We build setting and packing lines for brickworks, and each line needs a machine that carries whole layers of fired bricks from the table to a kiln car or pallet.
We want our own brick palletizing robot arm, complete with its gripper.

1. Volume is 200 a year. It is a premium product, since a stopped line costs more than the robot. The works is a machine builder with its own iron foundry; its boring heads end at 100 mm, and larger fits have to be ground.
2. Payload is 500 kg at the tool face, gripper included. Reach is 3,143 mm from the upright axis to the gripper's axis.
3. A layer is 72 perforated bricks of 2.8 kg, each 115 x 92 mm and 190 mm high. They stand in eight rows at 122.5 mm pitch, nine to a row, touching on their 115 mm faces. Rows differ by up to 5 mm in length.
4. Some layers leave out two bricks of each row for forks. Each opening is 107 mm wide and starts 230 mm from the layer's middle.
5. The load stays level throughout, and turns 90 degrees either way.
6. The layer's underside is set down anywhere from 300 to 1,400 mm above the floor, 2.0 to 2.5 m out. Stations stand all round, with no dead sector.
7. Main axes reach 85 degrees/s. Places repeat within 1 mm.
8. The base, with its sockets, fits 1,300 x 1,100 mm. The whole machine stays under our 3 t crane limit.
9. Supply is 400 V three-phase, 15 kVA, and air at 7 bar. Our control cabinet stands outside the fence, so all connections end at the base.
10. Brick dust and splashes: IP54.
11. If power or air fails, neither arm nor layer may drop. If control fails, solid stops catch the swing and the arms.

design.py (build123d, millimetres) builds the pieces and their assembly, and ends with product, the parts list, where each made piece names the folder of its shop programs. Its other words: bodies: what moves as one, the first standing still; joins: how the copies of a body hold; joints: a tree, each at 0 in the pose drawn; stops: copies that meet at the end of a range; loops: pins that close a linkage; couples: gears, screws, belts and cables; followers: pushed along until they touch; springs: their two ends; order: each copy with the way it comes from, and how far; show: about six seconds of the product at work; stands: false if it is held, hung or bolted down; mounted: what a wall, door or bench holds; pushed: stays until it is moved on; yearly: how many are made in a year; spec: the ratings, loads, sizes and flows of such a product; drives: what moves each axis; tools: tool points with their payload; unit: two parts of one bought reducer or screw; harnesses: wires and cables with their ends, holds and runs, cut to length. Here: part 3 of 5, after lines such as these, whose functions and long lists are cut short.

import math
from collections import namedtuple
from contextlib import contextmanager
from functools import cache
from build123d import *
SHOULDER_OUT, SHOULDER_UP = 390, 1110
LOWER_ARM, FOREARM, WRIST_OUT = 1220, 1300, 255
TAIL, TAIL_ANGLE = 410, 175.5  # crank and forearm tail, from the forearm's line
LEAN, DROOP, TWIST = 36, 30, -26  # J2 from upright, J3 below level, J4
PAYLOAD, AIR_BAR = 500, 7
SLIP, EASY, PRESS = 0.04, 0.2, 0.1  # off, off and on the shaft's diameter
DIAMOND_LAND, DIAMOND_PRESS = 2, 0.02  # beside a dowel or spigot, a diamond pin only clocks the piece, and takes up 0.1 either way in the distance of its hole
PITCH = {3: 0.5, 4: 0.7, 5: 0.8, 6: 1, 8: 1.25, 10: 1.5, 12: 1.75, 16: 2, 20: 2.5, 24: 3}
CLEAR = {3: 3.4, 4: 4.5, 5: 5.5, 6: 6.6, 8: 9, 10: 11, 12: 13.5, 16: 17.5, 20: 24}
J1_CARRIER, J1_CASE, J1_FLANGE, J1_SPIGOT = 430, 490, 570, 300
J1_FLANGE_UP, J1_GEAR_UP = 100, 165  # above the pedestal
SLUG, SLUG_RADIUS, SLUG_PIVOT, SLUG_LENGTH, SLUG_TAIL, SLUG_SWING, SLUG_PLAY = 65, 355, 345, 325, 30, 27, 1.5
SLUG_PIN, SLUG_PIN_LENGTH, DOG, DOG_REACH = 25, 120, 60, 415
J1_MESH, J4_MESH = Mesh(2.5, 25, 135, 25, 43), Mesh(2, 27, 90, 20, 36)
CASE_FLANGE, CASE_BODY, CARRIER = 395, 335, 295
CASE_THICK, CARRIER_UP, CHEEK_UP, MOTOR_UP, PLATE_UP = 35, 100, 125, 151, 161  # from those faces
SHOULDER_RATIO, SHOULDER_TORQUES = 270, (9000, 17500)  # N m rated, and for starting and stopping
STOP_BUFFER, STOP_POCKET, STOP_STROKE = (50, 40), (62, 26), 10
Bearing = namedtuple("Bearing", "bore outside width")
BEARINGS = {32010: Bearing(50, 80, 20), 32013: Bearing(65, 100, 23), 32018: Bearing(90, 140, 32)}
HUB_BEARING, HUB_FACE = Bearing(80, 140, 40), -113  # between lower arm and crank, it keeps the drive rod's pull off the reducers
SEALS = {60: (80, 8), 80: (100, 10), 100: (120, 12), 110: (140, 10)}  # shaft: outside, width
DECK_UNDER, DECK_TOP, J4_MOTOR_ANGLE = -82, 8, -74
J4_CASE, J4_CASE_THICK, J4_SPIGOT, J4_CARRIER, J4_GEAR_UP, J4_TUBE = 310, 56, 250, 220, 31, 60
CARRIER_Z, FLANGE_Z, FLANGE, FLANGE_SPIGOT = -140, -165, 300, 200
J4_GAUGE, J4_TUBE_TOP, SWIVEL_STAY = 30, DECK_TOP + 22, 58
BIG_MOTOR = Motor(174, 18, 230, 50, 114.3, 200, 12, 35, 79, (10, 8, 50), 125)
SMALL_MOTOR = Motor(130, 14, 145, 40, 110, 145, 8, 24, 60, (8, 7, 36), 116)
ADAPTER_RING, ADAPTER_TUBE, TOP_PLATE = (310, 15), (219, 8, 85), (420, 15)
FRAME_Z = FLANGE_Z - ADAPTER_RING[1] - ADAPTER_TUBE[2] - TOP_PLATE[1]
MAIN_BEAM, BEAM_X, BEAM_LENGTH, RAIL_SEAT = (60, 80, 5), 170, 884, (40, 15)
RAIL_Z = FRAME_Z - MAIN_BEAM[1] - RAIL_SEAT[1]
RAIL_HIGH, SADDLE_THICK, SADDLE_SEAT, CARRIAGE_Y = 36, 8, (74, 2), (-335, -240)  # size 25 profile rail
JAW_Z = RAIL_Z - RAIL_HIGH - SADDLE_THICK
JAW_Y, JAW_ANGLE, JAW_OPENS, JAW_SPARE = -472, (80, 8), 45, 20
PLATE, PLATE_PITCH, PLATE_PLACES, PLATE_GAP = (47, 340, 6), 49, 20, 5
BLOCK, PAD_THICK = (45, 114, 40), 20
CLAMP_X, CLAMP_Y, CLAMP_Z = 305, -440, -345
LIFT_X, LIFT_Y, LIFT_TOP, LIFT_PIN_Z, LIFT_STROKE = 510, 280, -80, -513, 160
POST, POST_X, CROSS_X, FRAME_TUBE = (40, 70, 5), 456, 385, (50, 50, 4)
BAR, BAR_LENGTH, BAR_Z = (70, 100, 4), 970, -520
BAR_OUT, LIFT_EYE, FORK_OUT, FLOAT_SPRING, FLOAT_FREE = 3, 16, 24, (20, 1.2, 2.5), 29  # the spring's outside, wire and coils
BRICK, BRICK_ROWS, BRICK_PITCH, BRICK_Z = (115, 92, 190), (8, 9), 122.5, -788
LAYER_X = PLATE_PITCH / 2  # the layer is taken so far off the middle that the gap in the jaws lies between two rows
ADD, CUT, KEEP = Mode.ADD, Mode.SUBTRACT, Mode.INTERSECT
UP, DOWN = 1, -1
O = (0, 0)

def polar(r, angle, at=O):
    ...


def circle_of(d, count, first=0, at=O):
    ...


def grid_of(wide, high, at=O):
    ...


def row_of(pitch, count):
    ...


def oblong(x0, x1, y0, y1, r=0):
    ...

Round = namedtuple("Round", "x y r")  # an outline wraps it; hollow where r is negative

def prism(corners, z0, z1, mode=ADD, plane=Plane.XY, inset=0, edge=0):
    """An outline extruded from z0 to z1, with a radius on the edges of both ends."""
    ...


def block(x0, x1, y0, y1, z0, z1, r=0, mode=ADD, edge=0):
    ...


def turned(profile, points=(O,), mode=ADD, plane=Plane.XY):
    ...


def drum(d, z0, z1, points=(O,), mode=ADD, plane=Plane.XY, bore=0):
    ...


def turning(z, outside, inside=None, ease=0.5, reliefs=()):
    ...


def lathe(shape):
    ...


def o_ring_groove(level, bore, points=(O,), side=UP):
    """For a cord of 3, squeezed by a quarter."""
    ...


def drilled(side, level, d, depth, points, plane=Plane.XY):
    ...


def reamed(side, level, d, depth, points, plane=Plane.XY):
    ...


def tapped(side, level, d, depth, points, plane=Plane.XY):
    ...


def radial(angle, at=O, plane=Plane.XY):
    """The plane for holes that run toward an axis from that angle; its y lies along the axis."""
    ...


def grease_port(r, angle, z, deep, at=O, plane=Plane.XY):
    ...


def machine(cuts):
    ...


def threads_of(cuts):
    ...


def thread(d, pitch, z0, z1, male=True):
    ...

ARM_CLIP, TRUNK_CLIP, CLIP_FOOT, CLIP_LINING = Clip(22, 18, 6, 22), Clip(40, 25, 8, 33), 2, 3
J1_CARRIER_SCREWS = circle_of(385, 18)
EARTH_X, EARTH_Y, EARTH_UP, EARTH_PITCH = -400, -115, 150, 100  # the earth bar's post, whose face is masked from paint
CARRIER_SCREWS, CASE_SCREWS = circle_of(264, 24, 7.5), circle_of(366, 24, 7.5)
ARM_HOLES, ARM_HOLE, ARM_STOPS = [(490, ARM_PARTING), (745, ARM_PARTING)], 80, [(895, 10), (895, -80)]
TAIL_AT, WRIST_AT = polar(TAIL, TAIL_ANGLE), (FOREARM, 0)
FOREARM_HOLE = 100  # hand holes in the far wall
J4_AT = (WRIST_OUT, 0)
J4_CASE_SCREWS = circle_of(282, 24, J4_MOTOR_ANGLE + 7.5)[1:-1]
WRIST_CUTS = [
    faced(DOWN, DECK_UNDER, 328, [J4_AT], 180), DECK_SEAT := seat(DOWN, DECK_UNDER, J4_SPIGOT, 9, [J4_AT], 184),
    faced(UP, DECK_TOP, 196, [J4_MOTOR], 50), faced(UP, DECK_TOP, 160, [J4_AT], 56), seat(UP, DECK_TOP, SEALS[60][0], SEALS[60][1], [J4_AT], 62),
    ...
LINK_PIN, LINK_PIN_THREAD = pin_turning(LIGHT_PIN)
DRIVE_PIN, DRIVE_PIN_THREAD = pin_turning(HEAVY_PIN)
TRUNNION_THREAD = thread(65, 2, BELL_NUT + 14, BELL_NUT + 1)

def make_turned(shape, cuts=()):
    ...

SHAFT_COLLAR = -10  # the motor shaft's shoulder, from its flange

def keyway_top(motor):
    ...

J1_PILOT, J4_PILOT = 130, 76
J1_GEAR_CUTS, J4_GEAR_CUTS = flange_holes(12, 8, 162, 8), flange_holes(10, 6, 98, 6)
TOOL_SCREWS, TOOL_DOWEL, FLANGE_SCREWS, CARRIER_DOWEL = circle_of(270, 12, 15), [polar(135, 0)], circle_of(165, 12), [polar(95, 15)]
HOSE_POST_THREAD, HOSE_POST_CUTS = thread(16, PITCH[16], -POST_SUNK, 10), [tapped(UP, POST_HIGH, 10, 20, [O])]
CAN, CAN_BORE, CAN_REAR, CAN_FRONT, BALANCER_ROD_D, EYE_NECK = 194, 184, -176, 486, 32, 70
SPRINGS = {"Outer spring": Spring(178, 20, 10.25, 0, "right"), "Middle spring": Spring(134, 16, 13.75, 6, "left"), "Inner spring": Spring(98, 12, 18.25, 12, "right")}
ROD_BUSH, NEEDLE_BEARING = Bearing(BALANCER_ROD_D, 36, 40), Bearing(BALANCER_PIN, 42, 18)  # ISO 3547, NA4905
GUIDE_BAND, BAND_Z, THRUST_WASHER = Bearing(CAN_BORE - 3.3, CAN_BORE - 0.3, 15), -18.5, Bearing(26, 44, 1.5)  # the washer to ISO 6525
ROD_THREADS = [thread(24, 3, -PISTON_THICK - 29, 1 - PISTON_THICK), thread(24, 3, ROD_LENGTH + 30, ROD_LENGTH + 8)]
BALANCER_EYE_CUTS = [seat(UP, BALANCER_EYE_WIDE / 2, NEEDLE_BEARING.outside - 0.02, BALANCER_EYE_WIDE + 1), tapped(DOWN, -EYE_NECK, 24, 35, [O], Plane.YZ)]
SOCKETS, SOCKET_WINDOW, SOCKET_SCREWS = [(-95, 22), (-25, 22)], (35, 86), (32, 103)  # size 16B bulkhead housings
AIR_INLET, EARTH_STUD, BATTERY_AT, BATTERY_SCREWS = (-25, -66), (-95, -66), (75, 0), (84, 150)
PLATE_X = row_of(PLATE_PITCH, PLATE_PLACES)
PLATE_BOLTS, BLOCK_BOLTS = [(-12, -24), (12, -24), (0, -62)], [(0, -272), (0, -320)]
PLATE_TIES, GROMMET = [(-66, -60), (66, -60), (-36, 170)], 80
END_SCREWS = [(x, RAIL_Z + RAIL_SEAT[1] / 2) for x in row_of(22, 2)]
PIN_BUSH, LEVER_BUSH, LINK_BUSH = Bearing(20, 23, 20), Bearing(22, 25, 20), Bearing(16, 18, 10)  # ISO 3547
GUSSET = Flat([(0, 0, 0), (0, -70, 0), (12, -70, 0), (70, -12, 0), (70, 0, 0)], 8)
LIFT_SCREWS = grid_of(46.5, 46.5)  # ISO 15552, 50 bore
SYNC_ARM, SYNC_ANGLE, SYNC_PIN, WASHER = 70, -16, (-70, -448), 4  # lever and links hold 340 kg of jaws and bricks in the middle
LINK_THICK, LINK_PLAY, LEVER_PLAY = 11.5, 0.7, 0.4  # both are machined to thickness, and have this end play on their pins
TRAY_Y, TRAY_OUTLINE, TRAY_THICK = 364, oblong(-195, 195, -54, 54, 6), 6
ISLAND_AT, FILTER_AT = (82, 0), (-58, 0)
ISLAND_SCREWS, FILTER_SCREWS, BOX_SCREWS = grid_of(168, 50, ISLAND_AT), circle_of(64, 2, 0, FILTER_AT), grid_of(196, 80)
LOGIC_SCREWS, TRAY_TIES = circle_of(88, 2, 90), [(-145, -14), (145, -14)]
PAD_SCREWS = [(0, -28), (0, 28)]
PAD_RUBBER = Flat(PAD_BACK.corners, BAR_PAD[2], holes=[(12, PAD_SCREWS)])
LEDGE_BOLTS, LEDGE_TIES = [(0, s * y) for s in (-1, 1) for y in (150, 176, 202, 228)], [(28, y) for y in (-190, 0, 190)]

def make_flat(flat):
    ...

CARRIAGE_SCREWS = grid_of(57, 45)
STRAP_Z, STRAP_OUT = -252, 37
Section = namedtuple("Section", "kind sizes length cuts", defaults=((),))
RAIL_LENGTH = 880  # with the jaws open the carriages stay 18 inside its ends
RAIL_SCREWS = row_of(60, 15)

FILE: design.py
ROWS_X = [x + LAYER_X for x in row_of(BRICK_PITCH, BRICK_ROWS[0])]
BAR_PAD_X = row_of(BRICK_PITCH, BRICK_ROWS[0])
LUG_SCREWS, SPARE_HOLE = [(-16, -11), (-16, 11)], (-16, -33)
LUG_Z = LIFT_PIN_Z - BAR_Z
BRIDGE_Z, BRIDGE_SIZE, LINK_PAD_THICK = RAIL_Z + 45, (40, 30), 15
LINK_Z, SHOULDER_LENGTH = JAW_Z + LINK_PAD_THICK, WASHER + LINK_THICK + LINK_PLAY
SYNC_Z = LINK_Z + SHOULDER_LENGTH + WASHER  # under the lever
SENSOR, SENSOR_X, SENSOR_SCREWS = (26, 40, 12), -76, [(-8, 0), (8, 0)]
SLUG_MIDDLE = (SLUG_LENGTH - SLUG_TAIL) / 2
STOP_SLUG = Section("round", (SLUG,), SLUG_LENGTH + SLUG_TAIL, [reamed(UP, SLUG / 2, SLUG_PIN, SLUG + 1, [(0, -SLUG_MIDDLE)], Plane.YZ)])
ADAPTER_NECK = Section("tube", ADAPTER_TUBE[:2], ADAPTER_TUBE[2])
FRAME_BEAM = Section("box", MAIN_BEAM, BEAM_LENGTH, [tapped(DOWN, -MAIN_BEAM[1] / 2, 5, 7, [(0, s * TRAY_Y + k) for s in (-1, 1) for k in (-40, 40)], Plane.XZ)])
SEAT_BAR = Section("rect", RAIL_SEAT, BEAM_LENGTH, [tapped(UP, RAIL_SEAT[1] / 2, 6, 17, [(0, z) for z in RAIL_SCREWS], Plane.XZ),
                                                    *[tapped(s, s * BEAM_LENGTH / 2, 6, 13, [(x, 0) for x, z in END_SCREWS]) for s in (UP, DOWN)]])
LONG_TIES, LIMITS_TIE, CROSS_TIES = (-315, -235, 235, 315), 40, (-150, 150)
LONG_BEAM = Section("box", FRAME_TUBE, 2 * POST_X - POST[0], [tapped(DOWN, -FRAME_TUBE[1] / 2, 4, 6, [(0, z) for z in (*LONG_TIES, LIMITS_TIE)], Plane.XZ),
                                                              tapped(DOWN, -FRAME_TUBE[0] / 2, 4, 6, [(0, z) for z in LONG_TIES[::3]], Plane.YZ)])
CROSS_BEAM = Section("box", FRAME_TUBE, 2 * LIFT_Y - FRAME_TUBE[0], [tapped(DOWN, -FRAME_TUBE[1] / 2, 4, 6, [(0, z) for z in CROSS_TIES], Plane.XZ),
                                                                     tapped(UP, FRAME_TUBE[1] / 2, 8, 7, LEDGE_BOLTS, Plane.XZ)])
CYLINDER_POST = Section("box", POST, LIFT_TOP - FRAME_Z, [tapped(s, s * POST[1] / 2, 5, 7, [(0, STRAP_Z - (LIFT_TOP + FRAME_Z) / 2)], Plane.XZ) for s in (UP, DOWN)])
BRIDGE = Section("rect", BRIDGE_SIZE, 2 * BEAM_X - MAIN_BEAM[0], [tapped(UP, BRIDGE_SIZE[0] / 2, 4, 10, [(0, SENSOR_X + x) for x, y in SENSOR_SCREWS], Plane.YZ)])
LINK_PAD = Section("rect", (40, LINK_PAD_THICK), 44, [tapped(DOWN, -LINK_PAD_THICK / 2, 12, LINK_PAD_THICK + 4, [O], Plane.XZ)])
JAW_BEAM = Section("angle", JAW_ANGLE, PLATE_PITCH * PLATE_PLACES, [tapped(DOWN, 0, 8, 11, [(-z, -x - dx) for x in PLATE_X for dx, z in PLATE_BOLTS], Plane.YZ),
                                                                   drilled(UP, 0, CLEAR[12], 9, [(SYNC_PIN[1] - JAW_Y, -SYNC_PIN[0])], Plane.XZ)])
JAW_BRACE = Section("rect", (90, 5), JAW_BEAM.length - 2 * GUSSET.thick)  # closes the angle to a tube, against the plates' twist
BUFFER_AT, BUFFER_LENGTH = (400, JAW_Y + 12), 90
BUFFER_BLOCK = Section("rect", (40, 50), BUFFER_LENGTH, [tapped(UP, BUFFER_LENGTH / 2, 10, 16, [O])])
PAD_BLOCK = Section("rect", (BLOCK[0], BLOCK[2]), BLOCK[1], [tapped(UP, BLOCK[2] / 2, 6, 17, [(0, z + PLATE[1] - BLOCK[1] / 2) for x, z in BLOCK_BOLTS], Plane.XZ),
                                                             drilled(UP, BLOCK[0] / 2, 28, BLOCK[0] + 1, [(0, -13), (0, 35)], Plane.YZ)])  # bored for lightness, clear of the screws
CLAMP_PAD = Section("rect", (BLOCK[0], PAD_THICK), BLOCK[1])
PARTING_BAR = Section("box", BAR, BAR_LENGTH, [
    *[tapped(s, s * BAR[0] / 2, 4, 6, [(z, x) for x in BAR_PAD_X for _, z in PAD_SCREWS], Plane.YZ) for s in (UP, DOWN)],
    *[drilled(s, s * BAR[0] / 2, CLEAR[8], 5, [(LUG_Z + z, end * (BAR_LENGTH / 2 + x)) for end in (-1, 1) for x, z in [*LUG_SCREWS, SPARE_HOLE]], Plane.YZ) for s in (UP, DOWN)]])


def make_section(section):
    with BuildPart() as p:
        with BuildSketch():
            if section.kind == "tube":
                d, wall = section.sizes
                Circle(d / 2)
                Circle(d / 2 - wall, mode=CUT)
            elif section.kind == "round":
                Circle(section.sizes[0] / 2)
            elif section.kind == "box":
                wide, high, wall = section.sizes
                RectangleRounded(wide, high, 2 * wall)
                RectangleRounded(wide - 2 * wall, high - 2 * wall, wall, mode=CUT)
            elif section.kind == "angle":
                leg, wall = section.sizes
                Polygon(O, (leg, 0), (leg, wall), (wall, wall), (wall, leg), (0, leg), align=None)
            else:
                Rectangle(*section.sizes)
        extrude(amount=section.length / 2, both=True)
        machine(section.cuts)
    return p.part


def make_stop_slug():
    return make_section(STOP_SLUG)


def make_adapter_neck():
    return make_section(ADAPTER_NECK)


def make_frame_beam():
    return make_section(FRAME_BEAM)


def make_rail_seat():
    return make_section(SEAT_BAR)


def make_long_beam():
    return make_section(LONG_BEAM)


def make_cross_beam():
    return make_section(CROSS_BEAM)


def make_cylinder_post():
    return make_section(CYLINDER_POST)


def make_bridge():
    return make_section(BRIDGE)


def make_link_pad():
    return make_section(LINK_PAD)


def make_jaw_beam():
    return make_section(JAW_BEAM)


def make_jaw_brace():
    return make_section(JAW_BRACE)


def make_buffer_block():
    return make_section(BUFFER_BLOCK)


def make_pad_block():
    return make_section(PAD_BLOCK)


def make_clamp_pad():
    return make_section(CLAMP_PAD)


def make_parting_bar():
    return make_section(PARTING_BAR)


# ---------------------------------------------------------------- other gripper pieces
ADAPTER = turning(FLANGE_Z - ADAPTER_RING[1], [(ADAPTER_RING[0], FLANGE_Z)], [(FLANGE_SPIGOT + 0.3, FLANGE_Z)], 1)  # the bore shrinks in welding
ADAPTER_CUTS = [drilled(DOWN, FLANGE_Z - ADAPTER_RING[1], CLEAR[12], 16, TOOL_SCREWS), reamed(UP, FLANGE_Z, 10, 16, TOOL_DOWEL)]
PIVOT_BOSS = turning(SYNC_Z - LEVER_PLAY / 2, [(LEVER_BUSH.bore, SYNC_Z + LEVER_BUSH.width + LEVER_PLAY / 2), (40, BRIDGE_Z - BRIDGE_SIZE[1] / 2)])
PIVOT_BOSS_CUTS = [tapped(DOWN, SYNC_Z - LEVER_PLAY / 2, 8, 19, [O])]
LUG_HALF, LUG_HIGH, FORK_IN = BAR[0] / 2 - BAR[2] - EASY, 44, BAR_OUT + LIFT_EYE / 2
FLOAT_FITTED = FORK_OUT + FORK_IN - LIFT_EYE
BAR_LUG = [(-32, -LUG_HALF, 2), (45, -LUG_HALF, 2), (45, -FORK_OUT, 2), (-6, -FORK_OUT, 10), (-6, FORK_IN, 10), (45, FORK_IN, 2), (45, LUG_HALF, 2), (-32, LUG_HALF, 2)]
BAR_LUG_CUTS = [reamed(UP, LUG_HALF, 16, 2 * LUG_HALF + 1, [(LIFT_X - BAR_LENGTH / 2, 0)], Plane.XZ), *[tapped(s, s * LUG_HALF, 8, 16, LUG_SCREWS, Plane.XZ) for s in (UP, DOWN)]]
BOARD, BOARD_HOLES = (150, 50, 1.6), grid_of(142, 40)


def make_adapter_ring():
    return make_turned(ADAPTER, ADAPTER_CUTS)


def make_pivot_boss():
    return make_turned(PIVOT_BOSS, PIVOT_BOSS_CUTS)


def make_bar_lug():
    with BuildPart() as p:
        prism(BAR_LUG, -LUG_HIGH / 2, LUG_HIGH / 2)
        machine(BAR_LUG_CUTS)
    return p.part


def make_float_spring():
    outside, wire, coils = FLOAT_SPRING
    return make_ring(outside - 2 * wire, outside, FLOAT_FITTED)


def make_bar_pad():
    return make_flat(PAD_RUBBER)


def make_hand_board():
    with BuildPart() as p:
        block(-BOARD[0] / 2, BOARD[0] / 2, -BOARD[1] / 2, BOARD[1] / 2, 0, BOARD[2])
        drum(3.2, 0, BOARD[2], BOARD_HOLES, CUT)
    return p.part


# ---------------------------------------------------------------- standard parts
HEAD = {3: 5.5, 4: 7, 5: 8.5, 6: 10, 8: 13, 10: 16, 12: 18, 16: 24, 20: 30, 24: 36}  # across a socket head, and across a hexagon's flats
KEY = {3: 2.5, 4: 3, 5: 4, 6: 5, 8: 6, 10: 8, 12: 10, 16: 14}


def polygon(flats, sides, z0, z1, mode=ADD, r=0, plane=Plane.XY, edge=0):
    prism([(*p, r) for p in circle_of(flats / math.cos(math.pi / sides), sides, 180 / sides)], z0, z1, mode, plane, edge=edge)


def make_screw(d, length):  # ISO 4762
    with BuildPart() as p:
        turned([(0, -length), (d, -length), (d, 0), (HEAD[d], 0), (HEAD[d], d), (0, d)])
        polygon(KEY[d], 6, 0.45 * d, d, CUT)
    return p.part


def make_bolt(d, length):  # ISO 4017
    with BuildPart() as p:
        drum(d, -length, 0)
        polygon(HEAD[d], 6, 0, {8: 5.3, 12: 7.5}[d])
    return p.part


def make_button_screw(d, length):  # ISO 7380
    across, key = {4: (7.6, 2.5), 6: (10.5, 4), 8: (14, 5)}[d]
    with BuildPart() as p:
        turned([(0, -length), (d, -length), (d, 0), (across, 0), (0.9 * across, 0.22 * d), (0.45 * across, 0.55 * d), (0, 0.55 * d)])
        polygon(key, 6, 0.15 * d, d, CUT)
    return p.part


def make_set_screw():  # ISO 4026 M6x8
    with BuildPart() as p:
        drum(6, -8, 0)
        polygon(3, 6, -3.5, 0, CUT)
    return p.part


def make_nut(d, high):
    with BuildPart() as p:
        polygon(HEAD[d], 6, 0, high)
        drum(d, 0, high, mode=CUT)
    return p.part


def make_stop_nut(d, high):  # ISO 7040
    with BuildPart() as p:
        add(make_nut(d, high))
        turned([(d, high), (1.41 * d, high), (1.2 * d, 4 / 3 * high), (d, 4 / 3 * high)])
    return p.part


def make_ring(bore, outside, high):
    with BuildPart() as p:
        drum(outside, 0, high, bore=bore)
    return p.part


def make_dowel(d, length):  # ISO 2338
    return make_turned(turning(0, [(d, length)], ease=d / 10))


def make_diamond_pin(d, length, shank):
    """Its round shank, n6, is pressed in. The head bears on two lands, and is relieved along x."""
    head, foot, ease = d - SLIP, d + DIAMOND_PRESS, d / 10
    with BuildPart() as p:
        turned([(0, shank), (head, shank), (head, length - ease), (head - 2 * ease, length), (0, length)])
        prism([(s * x, s * y, 0) for s in (1, -1) for x, y in ((DIAMOND_LAND / 2, -d / 2), (d / 3, 0), (DIAMOND_LAND / 2, d / 2))], shank, length, KEEP)
        turned([(0, 0), (foot - 2 * ease, 0), (foot, ease), (foot, shank), (0, shank)])
    return p.part


def make_bush(bush):
    return make_turned(turning(0, [(bush.outside, bush.width)], [(bush.bore + 0.08, bush.width)], 0.3))


SHOULDER_SCREWS = {16: (12, 18, 24, 11), 20: (16, 22, 30, 14), 25: (20, 27, 36, 16)}  # ISO 7379: thread and its length, head and its height
WASHERS = {12: Bearing(13, 24, 2.5), 16: Bearing(17, 30, 3)}  # ISO 7089

def make_shoulder_screw(d, length):
    screw, tail, head, high = SHOULDER_SCREWS[d]
    end = -length - 0.2
    with BuildPart() as p:
        turned([(0, end - tail), (screw, end - tail), (screw, end), (d - SLIP, end), (d - SLIP, 0), (head, 0), (head, high), (0, high)])
        polygon(d / 2, 6, 0.4 * high, high, CUT)
    return p.part


def make_o_ring(bore):
    with BuildPart() as p:
        Torus(bore / 2 + 1.5, 1.5)
    return p.part


def make_cone(number):
    """The inner ring of a tapered roller bearing with its rollers; the small end lies on z = 0."""
    bore, outside, width = BEARINGS[number]
    with BuildPart() as p:
        turned([(bore, 0), (outside - 16.06, 0), (outside - 6.06, width), (bore + 3, width), (bore, width - 1.5)])
    return p.part


def make_cup(number):
    bore, outside, width = BEARINGS[number]
    with BuildPart() as p:
        turned([(outside - 16, 0), (outside - 1, 0), (outside, 0.5), (outside, 0.75 * width), (outside - 8.5, 0.75 * width)])
    return p.part


def make_hub_ring(outer):
    """The inner ring carries the barrel rollers, on which the outer can tilt."""
    fit, off, wide = HUB_BEARING.outside if outer else HUB_BEARING.bore, SLIP * outer, HUB_BEARING.width
    with BuildPart() as p:
        turned([(fit, 0), (112 + off, 0), (126 + off, wide / 2), (112 + off, wide), (fit, wide)])
    return p.part


def make_needle_ring(outer):
    """The outer ring holds the needles and both seals."""
    bore, outside, width = NEEDLE_BEARING
    return make_ring(30 + SLIP, outside, width) if outer else make_ring(bore, 30, width)


def make_lip_seal(shaft):
    outside, width = SEALS[shaft]
    with BuildPart() as p:
        turned([(shaft, 1), (shaft + 4, 1), (shaft + 6, width - 2), (outside - 4, width - 2), (outside - 4, 0), (outside, 0), (outside, width), (shaft + 2, width), (shaft, 3)])
    return p.part


def make_sealing_cap(d):
    return make_turned(turning(-10, [(d, 0)], [(d - 5, -2), (0, 0)], 1))


def make_grommet():
    d, t = GROMMET, TOP_PLATE[1]
    with BuildPart() as p:
        turned([(d - 8, 0), (d, 0), (d, t), (d + 10, t), (d + 10, t + 3), (27, t + 25), (27, t + 39), (17.2, t + 39), (17.2, t + 24), (d - 8, t)])
    return p.part


def make_locknut(bore, outside, high):  # DIN 981
    with BuildPart() as p:
        turned([(bore, 0), (outside - 9, 0), (outside, 2.5), (outside, high), (bore, high)])
        with PolarLocations(outside / 2, 4):
            Box(5, 6, 3 * high, mode=CUT)
    return p.part


def make_grease_nipple():  # DIN 71412
    with BuildPart() as p:
        turned([(0, -6), (8, -6), (8, 1), (5, 5), (4.5, 9), (6.5, 11), (4, 14), (0, 14)])
        polygon(10, 6, 0, 4)
    return p.part


HOSE_EYE, HOSE_BORE = 20, 18


def make_hose_clamp():
    with BuildPart() as p:
        turned([(0, -17), (10, -17), (10, 0), (22, 0), (22, 8), (0, 8)])
        drum(HOSE_BORE + 11, -30, 30, [(0, HOSE_EYE)], plane=Plane.YZ)
        block(-14, 14, -26, 26, HOSE_EYE - 4, HOSE_EYE + 4, 4)
        drum(10, HOSE_EYE - 8, HOSE_EYE + 9, circle_of(40, 2, 90))
        drum(HOSE_BORE + 0.5, -30, 30, [(0, HOSE_EYE)], CUT, Plane.YZ)
    return p.part


def make_cable_clamp(clip):
    eye, half = [(clip.out, clip.bore / 2 + CLIP_LINING)], clip.wide / 2
    with BuildPart() as p:
        block(2 - half, half - 2, -clip.screw - 2, clip.out, 0, CLIP_FOOT, 3)
        drum(clip.bore + 5, -half, half, eye, plane=Plane.YZ)
        drum(clip.bore + 0.3, -half, half, eye, CUT, Plane.YZ)
        drum(CLEAR[clip.screw], 0, CLIP_FOOT, mode=CUT)
    return p.part


def make_stop_buffer():
    d, high = STOP_BUFFER
    with BuildPart() as p:
        turned([(0, -12), (10, -12), (10, 0), (d, 0), (d, high - 2), (d - 4, high), (0, high)])
    return p.part


def make_bumper():
    with BuildPart() as p:
        turned([(0, -12), (10, -12), (10, 0), (48, 0), (46, 30), (40, 34), (0, 34)])
    return p.part


# ---------------------------------------------------------------- servo motors; the flange face lies on z = 0, the sockets on the -y side
def power_socket(motor):
    """Where its mouth is, and the way the plug comes out."""
    if motor is BIG_MOTOR:
        return (0, -motor.square / 2 - 34, motor.length - 32), (0, -1, 0)
    return (26, -motor.square / 2 - 20, motor.length - 85), (1, 0, 0)


def coder_socket(motor):
    if motor is BIG_MOTOR:
        return (0, -motor.square / 2, motor.length + 36), (0, -1, 0)
    return (16, -motor.square / 2 - 14, motor.length + 22), (1, 0, 0)


def coder_screws(motor):
    return tapped(UP, motor.length, 4, 10, circle_of(motor.square - 22, 4, 45))


def shaft_screw(motor):
    return tapped(DOWN, -motor.reach, 8, 22, [O])


def make_servo(motor):
    half = motor.square / 2
    with BuildPart() as p:
        polygon(motor.square, 4, 0, motor.flange, r=22 if motor is BIG_MOTOR else 14)
        polygon(motor.square - 2, 8, motor.flange, motor.length, r=6)
        for z in (motor.flange + 30, motor.length - 62):  # seams between stator and end shields
            drum(2 * motor.square, z, z + 1.5, mode=CUT, bore=motor.square - 5)
        drum(motor.pilot - SLIP, -5, 0)
        mouth, out = power_socket(motor)
        block(-26, 26, -half - 34, -half + 4, mouth[2] - 26, mouth[2] + 26, 6)
        drum(motor.shaft + 10.1, -5, motor.length - 20, mode=CUT)
        drum(0.6 * motor.square + 2, motor.flange + 9.9, motor.length - 59.9, mode=CUT)
        drum(CLEAR[motor.screw], 0, motor.flange, circle_of(motor.circle, 4, 45), CUT)
        machine([coder_screws(motor)])
    return p.part


def make_shaft_key(motor):  # DIN 6885 A
    wide, high, length = motor.key
    middle, top = (SHAFT_COLLAR - motor.reach) / 2, keyway_top(motor) - 0.3
    with BuildPart() as p:
        prism([Round(0, middle + end * (length - wide) / 2, wide / 2) for end in (-1, 1)], top - high, top, plane=Plane.YZ)
    return p.part


def make_rotor(motor):
    with BuildPart() as p:
        lathe(turning(-motor.reach, [(motor.shaft - 0.02, SHAFT_COLLAR), (motor.shaft + 10, motor.length - 20.1)]))
        drum(0.6 * motor.square, motor.flange + 10, motor.length - 60)
        add(make_shaft_key(motor), mode=CUT)
        machine([shaft_screw(motor)])
    return p.part


def make_pulse_coder(motor):
    z, mouth = motor.length, coder_socket(motor)[0]
    with BuildPart() as p:
        polygon(motor.square - 4, 8, z, z + 0.4 * motor.cap, r=14, edge=3)
        polygon(0.72 * motor.square, 8, z + 4, z + motor.cap, r=20, edge=8)
        for angle in (0, 90):  # ribs
            prism([(4 - motor.square / 2, z + 4, 0), (motor.square / 2 - 4, z + 4, 0), (0.4 * motor.square, z + motor.cap - 6, 3), (-0.4 * motor.square, z + motor.cap - 6, 3)],
                  -3, 3, plane=radial(angle))
        block(-0.2 * motor.square, 0.2 * motor.square, -0.1 * motor.square, 0.1 * motor.square, z + motor.cap - 2, z + motor.cap, 3, CUT)
        block(-16, 16, mouth[1] - 12 * (motor is SMALL_MOTOR), 0, mouth[2] - 14, mouth[2] + 14, 4)
        turned([(0, z), (CLEAR[4], z), (CLEAR[4], z + 8), (9, z + 8), (9, z + motor.cap), (0, z + motor.cap)], coder_screws(motor).points, CUT)
    return p.part


# ---------------------------------------------------------------- cycloidal reducers: case, carrier and input
J1_CARRIER_HIGH, J1_SCREW_SINK = 140, 18
# Each case has a grease port at the end away from the motor, so that new grease drives the old through the gearing.
J1_CASE_CUTS = [tapped(UP, J1_FLANGE_UP, 16, 40, circle_of(530, 18)), *grease_port(J1_CASE / 2, 90, 50, 31)]
CASE_PORT = 120
CASE_CUTS, J4_CASE_CUTS = grease_port(CASE_FLANGE / 2, CASE_PORT, 9, 42), grease_port(J4_CASE / 2, J4_MOTOR_ANGLE + 210, 9 - J4_CASE_THICK, 46)
J1_INPUT_CUTS = [tapped(UP, J1_GEAR_UP, 8, 20, J1_GEAR_CUTS[0].points)]
CARRIER_CUTS = [tapped(UP, CARRIER_UP, 12, 24, CARRIER_SCREWS)]
J4_CARRIER_CUTS = [tapped(DOWN, CARRIER_Z - DECK_UNDER, 12, 24, FLANGE_SCREWS), reamed(DOWN, CARRIER_Z - DECK_UNDER, 10, 12, CARRIER_DOWEL)]
J4_INPUT_CUTS = [tapped(UP, J4_GEAR_UP, 6, 16, J4_GEAR_CUTS[0].points)]
WAIST_GROOVES = o_ring_groove(0, 408, side=DOWN), o_ring_groove(J1_FLANGE_UP, 500)
FLANGE_GROOVE = o_ring_groove(CARRIER_Z - DECK_UNDER, 132, side=DOWN)
INPUT_NOSE = -BIG_MOTOR.reach - 40


def make_waist_case():
    with BuildPart() as p:
        lathe(turning(15, [(J1_CASE, J1_FLANGE_UP - 40), (J1_FLANGE, J1_FLANGE_UP), (J1_CASE - SLIP, 135)], [(J1_CARRIER + 0.1, 135)], 1))
        machine([*J1_CASE_CUTS, WAIST_GROOVES[1]])
    return p.part


def make_waist_carrier():
    top, sink = J1_CARRIER_HIGH, J1_CARRIER_HIGH - J1_SCREW_SINK
    with BuildPart() as p:
        lathe(turning(-8, [(J1_SPIGOT - SLIP, 0), (J1_CARRIER, top)], [(110, 90), (170, 115), (138, top)], 1))
        turned([(0, 0), (CLEAR[16], 0), (CLEAR[16], sink), (26, sink), (26, top), (0, top)], J1_CARRIER_SCREWS, CUT)
        machine(WAIST_GROOVES[:1])
    return p.part


def make_waist_input():
    return make_turned(turning(90.1, [(169.9, 114.9), (137.9, J1_GEAR_UP - 20), (190, J1_GEAR_UP), (J1_PILOT - SLIP, J1_GEAR_UP + 10)], [(110, J1_GEAR_UP + 10)]), J1_INPUT_CUTS)


def make_shoulder_case():
    with BuildPart() as p:
        lathe(turning(-CASE_THICK, [(CASE_BODY - SLIP, 0), (CASE_FLANGE, CASE_THICK), (CASE_BODY, 88)], [(0, -27), (CARRIER + 0.06, 88)], 1))
        lathe(turning(-28, [(76, 50)], [(0, 18), (60.1, 50)], 1))  # pilot bearing of the input gear
        drum(CLEAR[12], 0, CASE_THICK, CASE_SCREWS, CUT)
        machine(CASE_CUTS)
        turned([(0, -27), (24, -27), (24, -22), (6, -22), (6, 9), (0, 9)], [polar(153, CASE_PORT)], CUT)
    return p.part


def make_shoulder_carrier():
    return make_turned(turning(-26.9, [(CARRIER - SLIP, CARRIER_UP)], [(76.1, 50.1), (62, CARRIER_UP)], 1), CARRIER_CUTS)


def make_input_gear():
    motor = BIG_MOTOR
    with BuildPart() as p:
        lathe(turning(INPUT_NOSE, [(60, SHAFT_COLLAR)], [(CLEAR[8], -motor.reach - 0.5), (motor.shaft, SHAFT_COLLAR)], 1))
        block(0, keyway_top(motor), -motor.key[0] / 2, motor.key[0] / 2, -motor.reach, 0, mode=CUT)
    return p.part


def make_wrist_case():
    with BuildPart() as p:
        lathe(turning(-J4_CASE_THICK, [(J4_CASE, 0), (J4_SPIGOT - SLIP, 8)], [(J4_CARRIER + 0.1, 8)], 1))
        drum(CLEAR[10], -J4_CASE_THICK, 0, J4_CASE_SCREWS, CUT)
        machine(J4_CASE_CUTS)
    return p.part


def make_wrist_carrier():
    face = CARRIER_Z - DECK_UNDER
    return make_turned(turning(face, [(J4_CARRIER, 4)], [(120, face + 6), (66, -30), (96, -15), (76, 4)], 1), [*J4_CARRIER_CUTS, FLANGE_GROOVE])


def make_wrist_input():
    return make_turned(turning(-29.9, [(95.9, -15.1), (75.9, J4_GEAR_UP - 16), (116, J4_GEAR_UP), (J4_PILOT - SLIP, J4_GEAR_UP + 8)], [(66, J4_GEAR_UP + 8)]), J4_INPUT_CUTS)


# ---------------------------------------------------------------- pneumatics; a cylinder's z runs from its rear fixing toward the rod
Ram = namedtuple("Ram", "bore square rod stroke rear body cover nose reach out pin")
CLAMP_RAM = Ram(80, 94, 25, 2 * (JAW_OPENS + JAW_SPARE), 60, 528, 42, 34, -2 * CLAMP_Y, 2 * JAW_SPARE, 20)  # ISO 15552
LIFT_RAM = Ram(50, 64, 20, LIFT_STROKE, 56, 266, 30, 34, LIFT_TOP - LIFT_PIN_Z, 0, 16)
PORT = 22
VALVES, VALVE_PITCH, ISLAND_HIGH, ISLAND_FOOT = 6, 21, 32, 7


def ram_ports(ram):
    """The mouths of the rear and the front fitting."""
    return [(ram.square / 2 + PORT, 0, z) for z in (ram.rear + ram.cover / 2, ram.rear + ram.body - ram.cover / 2)]


def fork(ram, z, toward, reach):
    """An ISO 8140 clevis for a pin along y at z, whose back lies toward +z or -z."""
    r = ram.pin
    sides = [(toward * r, z + toward * reach, 0), (-toward * r, z + toward * reach, 0)]
    prism([Round(0, z, r), *sides], -r, r, plane=Plane.XZ)
    block(-30, 30, -r / 2 - EASY, r / 2 + EASY, z - 2 * r, z + 2 * r, mode=CUT)
    drum(ram.pin, -r, r, [(0, z)], CUT, Plane.XZ)


def make_barrel(ram):
    front = ram.rear + ram.body
    with BuildPart() as p:
        polygon(ram.square - 3, 4, ram.rear + 1, front - 1, r=ram.square / 7)
        with Locations((0, 0, ram.rear + ram.body / 2)), PolarLocations(ram.square / 2 - 1.5, 4), GridLocations(1, ram.square / 3, 1, 2):
            Box(6, 5, ram.body, mode=CUT)  # sensor slots
        polygon(ram.square, 4, ram.rear, ram.rear + ram.cover, r=6)
        polygon(ram.square, 4, front - ram.cover, front, r=6)
        drum(ram.rod + 20, front, front + ram.nose)
        if ram is CLAMP_RAM:
            fork(ram, 0, 1, ram.rear)
        else:
            polygon(ram.square, 4, 0, 12, r=6)
            block(-14, 14, -30, 30, 12, ram.rear, 3)
            drum(20, -34, 34, [(0, 28)], plane=Plane.XZ)
            drum(8, 0, 12, LIFT_SCREWS, CUT)
        ports = [(0, z) for x, y, z in ram_ports(ram)]
        drum(18, 0, ram.square / 2 + PORT, ports, plane=Plane.YZ)
        drum(6, 0, ram.square, ports, CUT, Plane.YZ)
        drum(ram.rod + 6, ports[0][1] - 4, ports[1][1] + 4, mode=CUT)
        drum(ram.bore, ram.rear + ram.cover, front - ram.cover, mode=CUT)
        drum(ram.rod + 0.06, front - ram.cover, front + ram.nose, mode=CUT)
    return p.part


def make_piston_rod(ram):
    z = ram.rear + ram.cover + ram.out
    with BuildPart() as p:
        drum(ram.bore - 0.06, z, z + ram.body - 2 * ram.cover - ram.stroke)
        drum(ram.rod, z, ram.reach - 3 * ram.pin)
        polygon(ram.rod + 5, 6, ram.reach - 4.5 * ram.pin, ram.reach - 4 * ram.pin)
        if ram is CLAMP_RAM:
            fork(ram, ram.reach, -1, 4 * ram.pin)
        else:  # rod eye with a dry bush
            drum(22, ram.reach - 4 * ram.pin, ram.reach - 26)
            prism([Round(0, ram.reach, 20), (-7, ram.reach - 34, 0), (7, ram.reach - 34, 0)], -LIFT_EYE / 2, LIFT_EYE / 2, plane=Plane.XZ)
            drum(ram.pin + SLIP, -LIFT_EYE, LIFT_EYE, [(0, ram.reach)], CUT, Plane.XZ)
    return p.part


SWITCH = (5, 25, 6)  # magnetic switches, clamped in the barrels' slots on the side toward the junction box


def switch_place(ram, side, out):
    """Over the piston when the rod is that far out, in a slot on that side along y."""
    z = ram.rear + (ram.body - ram.stroke) / 2 + out
    return Plane((-ram.square / 6, side * (ram.square / 2 - 4.5), z), (1, 0, 0), (0, side, 0)).location


def make_cylinder_switch():
    wide, long, high = SWITCH
    with BuildPart() as p:
        block(-wide / 2, wide / 2, -long / 2, long / 2, 0, high, 1)
    return p.part


def valve_port(station, port):
    return row_of(VALVE_PITCH, VALVES + 1)[station + 1], (-16, 16)[port], ISLAND_HIGH + 16


ISLAND_INLET, ISLAND_SOCKET = valve_port(-1, 0), valve_port(-1, 1)


def make_valve_island():
    ports = [valve_port(k, port)[:2] for k in range(-1, VALVES) for port in (0, 1)]
    with BuildPart() as p:
        block(-91, 91, -34, 34, 0, ISLAND_FOOT, 4)
        block(-75, 75, -36, 36, 0, 14)
        for x in row_of(VALVE_PITCH, VALVES + 1):
            block(x - 10, x + 10, -48, 48, 14, ISLAND_HIGH, 2)
        drum(16, ISLAND_HIGH, ISLAND_INLET[2], ports, bore=6)
        drum(CLEAR[5], 0, ISLAND_FOOT, [(x - ISLAND_AT[0], y) for x, y in ISLAND_SCREWS], CUT)
    return p.part


FILTER_CUTS = [tapped(UP, 0, 6, 14, circle_of(64, 2))]
FILTER_INLET, FILTER_OUTLET, FILTER_SOCKET = (0, 62, -34), (0, 0, 26), (0, 56, -72)


def make_air_regulator():
    with BuildPart() as p:
        lathe(turning(-104, [(86, -56), (92, 0), (20, FILTER_OUTLET[2])], ease=2))
        drum(20, -FILTER_INLET[1], 0, [FILTER_INLET[::2]], plane=Plane.XZ)
        drum(22, -FILTER_SOCKET[1], 0, [FILTER_SOCKET[::2]], plane=Plane.XZ)
        drum(8, FILTER_INLET[2] - 6, FILTER_OUTLET[2], mode=CUT)
        drum(7, -FILTER_INLET[1], 0, [FILTER_INLET[::2]], CUT, Plane.XZ)
        machine(FILTER_CUTS)
    return p.part


def make_air_inlet():
    with BuildPart() as p:
        drum(20, -26, 22, bore=8)
        polygon(27, 6, 0, 8)
        drum(8, 0, 8, mode=CUT)
    return p.part


# The rotary joint on the wrist tube takes air and signals through J4, so that nothing twists
SWIVEL_COLLAR, SWIVEL_FOOT, SWIVEL_TOP, SWIVEL_ANGLE = 76, J4_TUBE_TOP + 10, 140, 50
SWIVEL_INLET, SWIVEL_SOCKET = (0, 126, 44), (0, 98, 40)  # on its side
SWIVEL_OUTLET, SWIVEL_LEAD = (0, -9, J4_TUBE_TOP - 16), (0, 10, J4_TUBE_TOP - 16)
SWIVEL_SCREWS = [tapped(UP, SWIVEL_COLLAR / 2, 6, 9, [(0, J4_TUBE_TOP - 9)], radial(a)) for a in (90, 180)]


def swivel_spindle(play, mode=ADD):
    drum(30 + play, SWIVEL_FOOT, 110 + play, mode=mode)
    drum(42 + play, 52 - play, 66 + play, mode=mode)


def make_swivel_rotor():
    with BuildPart() as p:
        lathe(turning(DECK_TOP + 4, [(SWIVEL_COLLAR, SWIVEL_FOOT)], [(J4_TUBE, J4_TUBE_TOP), (0, SWIVEL_FOOT)]))
        swivel_spindle(0)
        machine(SWIVEL_SCREWS)
        drum(16, SWIVEL_OUTLET[2], J4_TUBE_TOP, [SWIVEL_OUTLET[:2], SWIVEL_LEAD[:2]])
        drum(7, SWIVEL_OUTLET[2], 110, [SWIVEL_OUTLET[:2]], CUT)
    return p.part


def make_swivel_stator():
    side = radial(SWIVEL_ANGLE)
    with BuildPart() as p:
        lathe(turning(SWIVEL_FOOT + 0.1, [(60, SWIVEL_TOP)], ease=2))
        block(20, SWIVEL_STAY + 12, -11, 11, SWIVEL_FOOT + 3, SWIVEL_FOOT + 8, 3)
        block(SWIVEL_STAY - 7, SWIVEL_STAY + 12, -5.02, 5.02, SWIVEL_FOOT, SWIVEL_TOP, mode=CUT)
        for *spot, r in (SWIVEL_INLET, SWIVEL_SOCKET):
            drum(18, 20, r, [spot], plane=side)
        swivel_spindle(0.06, CUT)
        drum(26, 110, SWIVEL_INLET[1] + 5, mode=CUT)
        drum(7, 0, SWIVEL_INLET[2], [SWIVEL_INLET[:2]], CUT, side)
    return p.part


# ---------------------------------------------------------------- profile rails; the rail's base lies on z = 0
RAIL, RAIL_WEB, CARRIAGE = (23, 22), 13, (70, 84)
CARRIAGE_CUTS = [tapped(DOWN, -RAIL_HIGH, 8, 14, CARRIAGE_SCREWS)]


def make_rail():
    with BuildPart() as p:
        block(-RAIL[0] / 2, RAIL[0] / 2, -RAIL_LENGTH / 2, RAIL_LENGTH / 2, -RAIL[1], 0)
        drum(7, -RAIL_LENGTH, RAIL_LENGTH, [(s * RAIL[0] / 2, -12) for s in (-1, 1)], CUT, Plane.XZ)
        turned([(0, 0), (7, 0), (7, -RAIL_WEB), (11, -RAIL_WEB), (11, -RAIL[1]), (0, -RAIL[1])], [(0, y) for y in RAIL_SCREWS], CUT)
    return p.part


def make_carriage():
    wide, long = CARRIAGE
    with BuildPart() as p:
        block(-24, 24, -long / 2, long / 2, 1 - RAIL_HIGH, -5.5)
        block(-wide / 2, wide / 2, -30, 30, -RAIL_HIGH, 14 - RAIL_HIGH)
        block(-RAIL[0] / 2 - 0.03, RAIL[0] / 2 + 0.03, -long, long, -RAIL[1] - 0.03, 0, mode=CUT)
        drum(6.94, -long / 2, long / 2, [(s * RAIL[0] / 2, -12) for s in (-1, 1)], plane=Plane.XZ)
        machine(CARRIAGE_CUTS)
    return p.part


# ---------------------------------------------------------------- electrical fittings
BOX, BOX_WALL, BOARD_AT = (180, 108, 52), 3, (0, 22, 12)
GLANDS, GLAND_UP = {"valve": -49, "hand": -13, "sensor": 14, "limits": 39, "switch": 64}, 17
LID_SCREWS = grid_of(BOX[0] - 14, BOX[1] - 14)
BOX_CUTS = [tapped(UP, BOX[2], 4, 12, LID_SCREWS), tapped(UP, BOARD_AT[2], 3, 7, [(x, y + BOARD_AT[1]) for x, y in BOARD_HOLES])]


def make_panel_socket():
    wide, high = SOCKET_WINDOW
    with BuildPart() as p:
        block(-22, 22, -58, 58, 0, 4, 4)
        block(-21, 21, -46, 46, 4, 28, 5)
        block(1 - wide / 2, wide / 2 - 1, 1 - high / 2, high / 2 - 1, -14, 0, 3)
        block(-17, 17, -42, 42, 12, 28, 3, CUT)
        drum(CLEAR[4], 0, 4, grid_of(*SOCKET_SCREWS), CUT)
    return p.part


def make_battery_box():
    with BuildPart() as p:
        block(-48, 48, -81, 81, 0, 4, 5)
        block(-38, 38, -68, 68, 4, 44, 8)
        drum(18, -10, 0)
        drum(CLEAR[4], 0, 4, grid_of(*BATTERY_SCREWS), CUT)
    return p.part


def make_junction_box():
    long, wide, high = BOX
    with BuildPart() as p:
        block(-long / 2, long / 2, -wide / 2, wide / 2, 0, high, 6)
        block(-long / 2 - 16, long / 2 + 16, -48, 48, 0, 4, 4)
        prism(oblong(-long / 2, long / 2, -wide / 2, wide / 2, 6), BOX_WALL, high, CUT, inset=BOX_WALL)
        drum(12, 1, high, LID_SCREWS)
        drum(7, 1, BOARD_AT[2], BOX_CUTS[1].points)
        drum(16, wide / 2 - 5, wide, [(x, GLAND_UP) for x in GLANDS.values()], CUT, Plane.XZ)
        drum(CLEAR[5], 0, 4, BOX_SCREWS, CUT)
        machine(BOX_CUTS)
    return p.part


def make_junction_box_lid():
    with BuildPart() as p:
        block(-BOX[0] / 2, BOX[0] / 2, -BOX[1] / 2, BOX[1] / 2, 0, 4, 6)
        drum(CLEAR[4], 0, 4, LID_SCREWS, CUT)
    return p.part


def make_gland():
    with BuildPart() as p:
        polygon(19, 6, 0, 3.5)
        turned([(0, -8), (16, -8), (16, 5.5), (21, 5.5), (21, 20), (15, 25), (0, 25)])
        drum(7, -8, 25, mode=CUT)
    return p.part


def make_hand_socket():
    with BuildPart() as p:
        polygon(19, 6, 0, 4)
        turned([(0, -6), (16, -6), (16, 2), (12, 2), (12, 16), (0, 16)])
    return p.part


def make_grip_sensor():
    wide, high, thick = SENSOR
    with BuildPart() as p:
        block(-wide / 2, wide / 2, 9 - high, 9, 0, thick, 2)
        drum(CLEAR[4], 0, thick, SENSOR_SCREWS, CUT)
    return p.part


LOGIC_BOX, LOGIC_PORTS = (54, 100, 20), [(x, y, 26) for x in (-15, 15) for y in row_of(26, 3)]


def make_logic_box():
    wide, long, high = LOGIC_BOX
    with BuildPart() as p:
        block(-wide / 2, wide / 2, -long / 2, long / 2, 0, 4, 6)
        block(-wide / 2, wide / 2, 12 - long / 2, long / 2 - 12, 4, high, 4)
        drum(10, high, LOGIC_PORTS[0][2], [port[:2] for port in LOGIC_PORTS])
        drum(CLEAR[4], 0, 4, LOGIC_SCREWS, CUT)
    return p.part


EARTH_BAR, EARTH_WAYS = (14, 116, 16), row_of(12, 6)


def make_earth_bar():
    wide, long, high = EARTH_BAR
    with BuildPart() as p:
        block(-wide / 2, wide / 2, -long / 2, long / 2, 0, 4)
        block(-wide / 2, wide / 2, -40, 40, 4, high)
        drum(8, high, high + 5, [(0, y) for y in EARTH_WAYS])
        drum(CLEAR[6], 0, 4, circle_of(EARTH_PITCH, 2, 90), CUT)
    return p.part


TIE_EYE = (14, 9)


def make_tie_mount():
    x, high = TIE_EYE
    with BuildPart() as p:
        block(-7, x + 8, -7, 7, 0, 4, 3)
        block(x - 7, x + 7, -6, 6, 4, high, 1)
        block(x - 4, x + 4, -8, 8, 2.5, high - 2.5, mode=CUT)
        drum(CLEAR[4], 0, 4, mode=CUT)
    return p.part


def make_brick():
    long, wide, high = BRICK
    with BuildPart() as p:
        block(-long / 2, long / 2, -wide / 2, wide / 2, 0, high)
        chamfer(p.edges().filter_by(Axis.Z), 2)
        for x in row_of(32, 3):
            block(x - 8, x + 8, -26, 26, 0, high, mode=CUT)
    return p.part


# ---------------------------------------------------------------- list of pieces
YELLOW, GREY, BLACK, DARK = "#f2c10f paint", "#3c3a38 paint", "#1e1e20 paint", "blackened steel"
IRON, MILD, TOUGH = "ductile iron", "mild steel S235", "alloy steel 42CrMo4"  # EN-GJS-500-7; the 42CrMo4 is bought quenched and tempered


def made(material, finish, *names, **more):
    return {name: {"folder": name.lower().replace(" ", "_"), "material": material, "finish": finish, **more} for name in names}


def bought(name, grams, finish="steel", material="steel", threads=(), **more):
    return {"bought": name, "grams": grams, "finish": finish, "material": material, "threads": list(threads), **more}


def servo_pieces(name, motor, title, grams):
    return {f"{name} servo": bought(title, 0.75 * grams, BLACK, threads=threads_of([coder_screws(motor)])),
            f"{name} rotor": bought(title, 0.25 * grams, threads=threads_of([shaft_screw(motor)])),
            f"{name} pulse coder": bought(f"absolute encoder 5 V with red cover, for frame {motor.square}", 5 * motor.square, "#cf2a2a plastic", "PBT-GF30"),
            f"{name} key": bought("parallel key DIN 6885 A {}x{}x{}".format(*motor.key), round(math.prod(motor.key) * 0.0075)),
            f"{name} O-ring": {"bought": f"ORING {motor.ring}x3", "material": "rubber NBR"}}


WAIST_UNIT = f"hollow cycloidal reducer, RV-C type, 8800 N m, ratio {J1_MESH.ratio}, with main bearings and grease port"
SHOULDER_UNIT = ("cycloidal reducer, RV type, frame 700, {} N m at a mean 6 rpm, {} starting, 35000 in an emergency stop, ".format(*SHOULDER_TORQUES)
                 + f"ratio {SHOULDER_RATIO}, with main bearings, input gear and grease port")
WRIST_UNIT = f"hollow cycloidal reducer, RV-C type, 1470 N m, ratio {J4_MESH.ratio}, with main bearings and grease port"
SWIVEL_UNIT = "rotary joint IP65, one air passage 10 bar for 10 mm tube, slip ring of 12 ways 24 V 2 A"
CLAMP_UNIT = f"pneumatic cylinder ISO 15552 80x400 with a stop tube for {CLAMP_RAM.stroke} of stroke, double acting, cushioned, 10 bar, with clevises and fittings; one of the two with a PNP slot switch"
LIFT_UNIT = f"pneumatic cylinder ISO 15552 50x{LIFT_STROKE}, double acting, 10 bar, with swivel foot, rod eye, fittings and two PNP slot switches on one M8 plug"
GUIDE_UNIT = f"linear guide, size 25 profile rail {RAIL_LENGTH} long with four ball carriages"
PIECES = {
    **made("cast iron", GREY, "Pedestal"),
    **made(IRON, YELLOW, "Waist table", "Turret", "Motor plate", "Lower arm", "Forearm", "Crank", "Bell crank", "Link bracket", "Drive rod", "Rear rod", "Front rod"),
    **made(IRON, YELLOW, "Wrist housing", threads=threads_of([POST_HOLE])),
    **made(TOUGH, "zinc steel", "Hose post", threads=[HOSE_POST_THREAD]),
    **made("steel C45", "zinc steel", "Balancer eye", threads=threads_of(BALANCER_EYE_CUTS)),
    **made(TOUGH, YELLOW, "Link pin", threads=[LINK_PIN_THREAD]),
    **made(TOUGH, YELLOW, "Drive pin", threads=[DRIVE_PIN_THREAD]),
    **made(TOUGH, DARK, "Elbow trunnion", threads=[TRUNNION_THREAD]),
    **made(TOUGH, "chrome", "Balancer rod", threads=ROD_THREADS),
    **made(TOUGH, DARK, "Elbow stub", "Wrist stub", "Trunnion pin", "Eye pin"),
    **made(TOUGH, "steel", "Waist pinion", "Wrist pinion", "Waist gear", "Wrist gear"),
    **made("steel C45", "zinc steel", "Tool flange", "Balancer piston"),
    **made(MILD, "#2a2624 paint", "Rod cap", "Bell cap", "Elbow cap", "Wrist cap"),
    **made("structural steel S355", DARK, "Waist tube", "Wrist tube", "Stop slug"),
    **made(MILD, GREY, "Hand hole cover"),
    **made(MILD, YELLOW, "Plug guard", "Lead tray"),
    **made("structural steel S355", "steel", "Spring guide"),
    **made("structural steel S355", YELLOW, "Balancer can", "Trunnion ring", "Balancer head", "Balancer lid", "Pivot boss"),
    **made("spring steel", YELLOW, "Clamp plate"),
    **made("steel DC01", "steel", "Elbow shim", "Wrist shim"),
    **made("spring steel", DARK, *SPRINGS, "Float spring"),
    **made(MILD, "zinc steel", "Connector panel", "Cylinder strap", "Centring lever", "Centring link", "Valve tray", "Box tray", "Pad back"),
    **made(MILD, YELLOW, "Adapter ring", "Adapter neck", "Frame plate", "Frame beam", "Rail seat", "Long beam", "Cross beam", "Cylinder post", "Post cap", "Bridge",
           "Link pad", "Filler plate", "Beam end", "Jaw beam", "Jaw brace", "Saddle", "Clamp lug", "Gusset", "Buffer block", "Parting bar", "Bar lug", "End rib"),
    **made("aluminium 6061-T6", YELLOW, "Pad block"),
    **made("foam", "black rubber", "Clamp pad", "Bar pad"),  # microcellular polyurethane
    **made("foam", "black rubber", "Cover gasket", "Panel gasket", "Foot seal"),  # closed-cell EPDM, self-adhesive
    **made("rubber NR", "black rubber", "Strap pad"),
    **made("FR4", "green plastic", "Hand board"),
    **servo_pieces("Main", BIG_MOTOR, "AC servo motor 400 V 13 kW, 42 N m at 3000 rpm, 53 N m at standstill, 4000 rpm at most, with 90 V holding brake", 45000),
    **servo_pieces("Wrist", SMALL_MOTOR, "AC servo motor 400 V 2.5 kW, 12 N m, 4000 rpm, with 90 V holding brake", 14000),
    "Waist reducer case": bought(WAIST_UNIT, 70000, DARK, threads=threads_of(J1_CASE_CUTS)),
    "Waist reducer carrier": bought(WAIST_UNIT, 140000, DARK),
    "Waist reducer input": bought(WAIST_UNIT, 5500, threads=threads_of(J1_INPUT_CUTS)),
    "Shoulder reducer case": bought(SHOULDER_UNIT, 31000, DARK, threads=threads_of(CASE_CUTS)),
    "Shoulder reducer carrier": bought(SHOULDER_UNIT, 69000, DARK, threads=threads_of(CARRIER_CUTS)),
    "Shoulder reducer input": bought(SHOULDER_UNIT, 1900),
    "Wrist reducer case": bought(WRIST_UNIT, 17000, DARK, threads=threads_of(J4_CASE_CUTS)),
    "Wrist reducer carrier": bought(WRIST_UNIT, 16000, DARK, threads=threads_of(J4_CARRIER_CUTS)),
    "Wrist reducer input": bought(WRIST_UNIT, 1300, threads=threads_of(J4_INPUT_CUTS)),
    **{f"{ring} {n}": bought("tapered roller bearing {} {}x{}x{}".format(n, *b), round(share * (b.outside**2 - b.bore**2) * b.width / 210))
       for n, b in BEARINGS.items() for ring, share in (("Bearing cone", 0.65), ("Bearing cup", 0.35))},
    **{f"Lip seal {d}": bought(f"radial shaft seal DIN 3760 {d}x{outside}x{width} NBR", d // 2, "black rubber", "rubber NBR") for d, (outside, width) in SEALS.items()},
    **{f"Sealing cap {d}": bought(f"sealing cap {d}x10 NBR", d // 3, "black rubber", "rubber NBR") for d in (ARM_HOLE, FOREARM_HOLE, 90, 130)},
    **{f"Hub bearing {ring}": bought("sealed spherical roller bearing BS2-2216 C4 {}x{}x{}".format(*HUB_BEARING), grams) for ring, grams in (("inner", 1500), ("outer", 900))},
    **{name: bought("dry PTFE-lined bush ISO 3547 {}x{}x{}".format(*bush), grams)
       for name, bush, grams in (("Rod bush", ROD_BUSH, 62), ("Pin bush", PIN_BUSH, 15), ("Lever bush", LEVER_BUSH, 16), ("Link bush", LINK_BUSH, 4))},
    **{f"Needle bearing {ring}": bought("sealed needle roller bearing NA4905-2RS {}x{}x{}".format(*NEEDLE_BEARING), grams) for ring, grams in (("inner", 30), ("outer", 60))},
    "Thrust washer": bought("PTFE-lined thrust washer ISO 6525 {}x{}x{}".format(*THRUST_WASHER), 11),
    "Link washer": bought(f"bronze thrust washer 16x30x{WASHER}", 17, "brass", "phosphor bronze"),
    "Guide band": {**bought(f"acetal guide tape 15 x 1.5, cut on the slant for a bore of {CAN_BORE}", 18, "black plastic", "acetal (POM)"), "flexible": True},
    "Swivel rotor": bought(SWIVEL_UNIT, 420, "aluminium", "aluminium", threads_of(SWIVEL_SCREWS)),
    "Swivel stator": bought(SWIVEL_UNIT, 620, BLACK, "aluminium"),
    "Grommet": bought(f"conical cable grommet for a hole of {GROMMET}", 55, "black rubber", "rubber NBR"),
    "Locknut M50": bought("self-locking bearing locknut KM10 M50x1.5", 140, threads=[thread(50, 1.5, 0, 11, False)]),
    "Locknut M65": bought("self-locking bearing locknut KM13 M65x2", 200, threads=[thread(65, 2, 0, 12, False)]),
    "Main end washer": bought("shaft end washer 9x45x4", 48),
    "Wrist end washer": bought("shaft end washer 9x34x4", 26),
    "Grease nipple": bought("grease nipple DIN 71412 M8", 5, "zinc steel", threads=[thread(8, PITCH[8], 0, -6)]),
    "Grease plug": bought("sealing screw M8x8", 8, "zinc steel", threads=[thread(8, PITCH[8], 0, -8)]),
    "Hose clamp": bought(f"rubber-lined hose clamp {HOSE_BORE} with M10 stud", 140, DARK, threads=[thread(10, PITCH[10], 0, -17)]),
    **{f"Cable clamp {clip.bore}": bought(f"rubber-lined P-clip DIN 3016-1 for {clip.bore} mm", clip.bore * clip.wide // 18, "zinc steel") for clip in (ARM_CLIP, TRUNK_CLIP)},
    "Stop buffer": bought("polyurethane buffer {}x{}, 92 Shore A, 30 kN, with M10 stud".format(*STOP_BUFFER), 120, "black rubber", "TPE", [thread(10, PITCH[10], 0, -12)]),
    "Bumper": bought("rubber buffer 48x34 with M10 stud", 90, "black rubber", "rubber NR", [thread(10, PITCH[10], 0, -12)]),
    **{f"Shoulder screw {d}x{length}": bought(f"shoulder screw {d}x{length} M{screw} to ISO 7379", grams, DARK, threads=[thread(screw, PITCH[screw], -length - 0.2, -length - 0.2 - tail)])
       for d, length, grams in ((16, 16, 75), (16, 60, 145), (20, 40, 200), (SLUG_PIN, SLUG_PIN_LENGTH, 630)) for screw, tail, *_ in [SHOULDER_SCREWS[d]]},
    "Clamp cylinder": bought(CLAMP_UNIT, 5600, "aluminium", "aluminium"),
    "Clamp piston": bought(CLAMP_UNIT, 3200, "chrome"),
    "Lift cylinder": bought(LIFT_UNIT, 1900, "aluminium", "aluminium", threads_of([tapped(DOWN, 0, 8, 12, LIFT_SCREWS)])),
    "Lift piston": bought(LIFT_UNIT, 1000, "chrome"),
    "Clamp switch": bought(CLAMP_UNIT, 5, "black plastic", "PA6"),
    "Lift switch": bought(LIFT_UNIT, 5, "black plastic", "PA6"),
    "Logic box": bought("sensor distributor IP67 24 V, five M8 ports, with AND logic over four of them for each of two signals", 130, "black plastic", "PBT-GF30"),
    "Guide rail": bought(GUIDE_UNIT, 2600),
    "Guide carriage": bought(GUIDE_UNIT, 590, threads=threads_of(CARRIAGE_CUTS)),
    "Valve island": bought("valve island, six detented 5/2 solenoid valves 24 V 1 W with check valves, hand release and a pressure switch on each clamp line",
                           1800, "#2c2f33 plastic", "aluminium"),
    "Air regulator": bought(f"air filter regulator {AIR_BAR} bar with lockable dump valve and pressure switch 24 V", 900, "#a9a59a paint", "aluminium", threads_of(FILTER_CUTS)),
    "Air inlet": bought("bulkhead push-in fitting M20 for 10 mm tube", 70, "brass", "brass", [thread(20, 1.5, 0, -26)]),

    "Inlet nut": bought("bulkhead nut M20x1.5", 20, "brass", "brass", [thread(20, 1.5, 0, 6, False)]),
    "Power socket": bought("heavy-duty bulkhead socket, size 16B, 12 poles 690 V 40 A, 16 poles 10 A and earth, with sealed back shell", 380, "#8d9094 paint", "aluminium"),
    "Signal socket": bought("heavy-duty bulkhead socket, size 16B, 40 poles 250 V 10 A, with sealed back shell", 330, "#8d9094 paint", "aluminium"),
    "Battery box": bought("battery box 6 V with lid, four alkaline D cells and four outlets fused at 0.5 A", 750, "black plastic", "ABS"),
    "Junction box": bought("flanged enclosure 180x108x56 IP65", 420, "#8d9094 paint", "aluminium", threads_of(BOX_CUTS) + [
        {"male": False, "d": 16, "pitch": 1.5, "from": [x, -BOX[1] / 2, GLAND_UP], "to": [x, BOX_WALL - BOX[1] / 2, GLAND_UP]} for x in GLANDS.values()]),
    "Junction box lid": bought("enclosure lid 180x108 with gasket", 90, "clear", "PC"),
    "Gland": bought("cable gland M16 for 4 to 8 mm", 9, "black plastic", "PA6", [thread(16, 1.5, 0, -8)]),
    "Hand socket": bought("panel socket M12, 12 poles, with M16 thread and lead", 25, "zinc steel", "brass", [thread(16, 1.5, 0, -6)]),
    "Grip sensor": bought("inductive proximity switch 40x26x12, 4 mm, PNP 24 V, with lead", 30, "black plastic", "PBT-GF30"),
    "Earth bar": bought("brass earth bar, six screw terminals for 1.5 to 16 mm2", 170, "brass", "brass"),
    "Tie mount": bought("screw-on cable tie mount for M4", 3, "black plastic", "PA6"),
    "Brick": bought("perforated clay brick {}x{}x{}".format(*BRICK), 2800, "#b8694c paint", "clay", prop=True),
    "Earth stud": {"bought": "ISO4762 M6x20", "finish": "zinc steel"},
    "Lock washer": bought("serrated lock washer DIN 6798 A 6.4", 0.35, "zinc steel"),
    "Set screw": {"bought": "ISO4026 M6x8"},
    **{f"Washer M{d}": {"bought": f"ISO7089 M{d}"} for d in (12, 16)},
    "Nut M6": {"bought": "ISO4032 M6"},
    "Jam nut": {"bought": "ISO4035 M16"},
    **{f"Stop nut M{d}": {"bought": f"ISO7040 M{d}"} for d in (12, 16, 24)},
    **{f"Dowel {size}": {"bought": f"ISO2338 {size}"} for size in ("10x24", "10x60", "12x30")},
    **{f"Diamond pin {size}": bought(f"diamond locating pin {size}, hardened and ground, with round press-in shank", grams) for size, grams in (("10x24", 12), ("12x30", 20))},
}

# ---------------------------------------------------------------- frames
SIDE, FLIP, ABOUT = Rot(90, 0, 0), Rot(0, 180, 0), Rot(0, 0, 180)
SHOULDER = Pos(SHOULDER_OUT, 0, SHOULDER_UP) * SIDE
ARM = SHOULDER * Rot(0, 0, 90 - LEAN)
CRANK = SHOULDER * Rot(0, 0, TAIL_ANGLE - DROOP)
ELBOW = SHOULDER * Pos(*polar(LOWER_ARM, 90 - LEAN))
FORE = ELBOW * Rot(0, 0, -DROOP)
WRIST = Pos((FORE * Pos(*WRIST_AT)).position)
J4 = WRIST * Pos(*J4_AT)
HAND = J4 * Rot(0, 0, TWIST)
HALVES = [HAND, HAND * ABOUT]
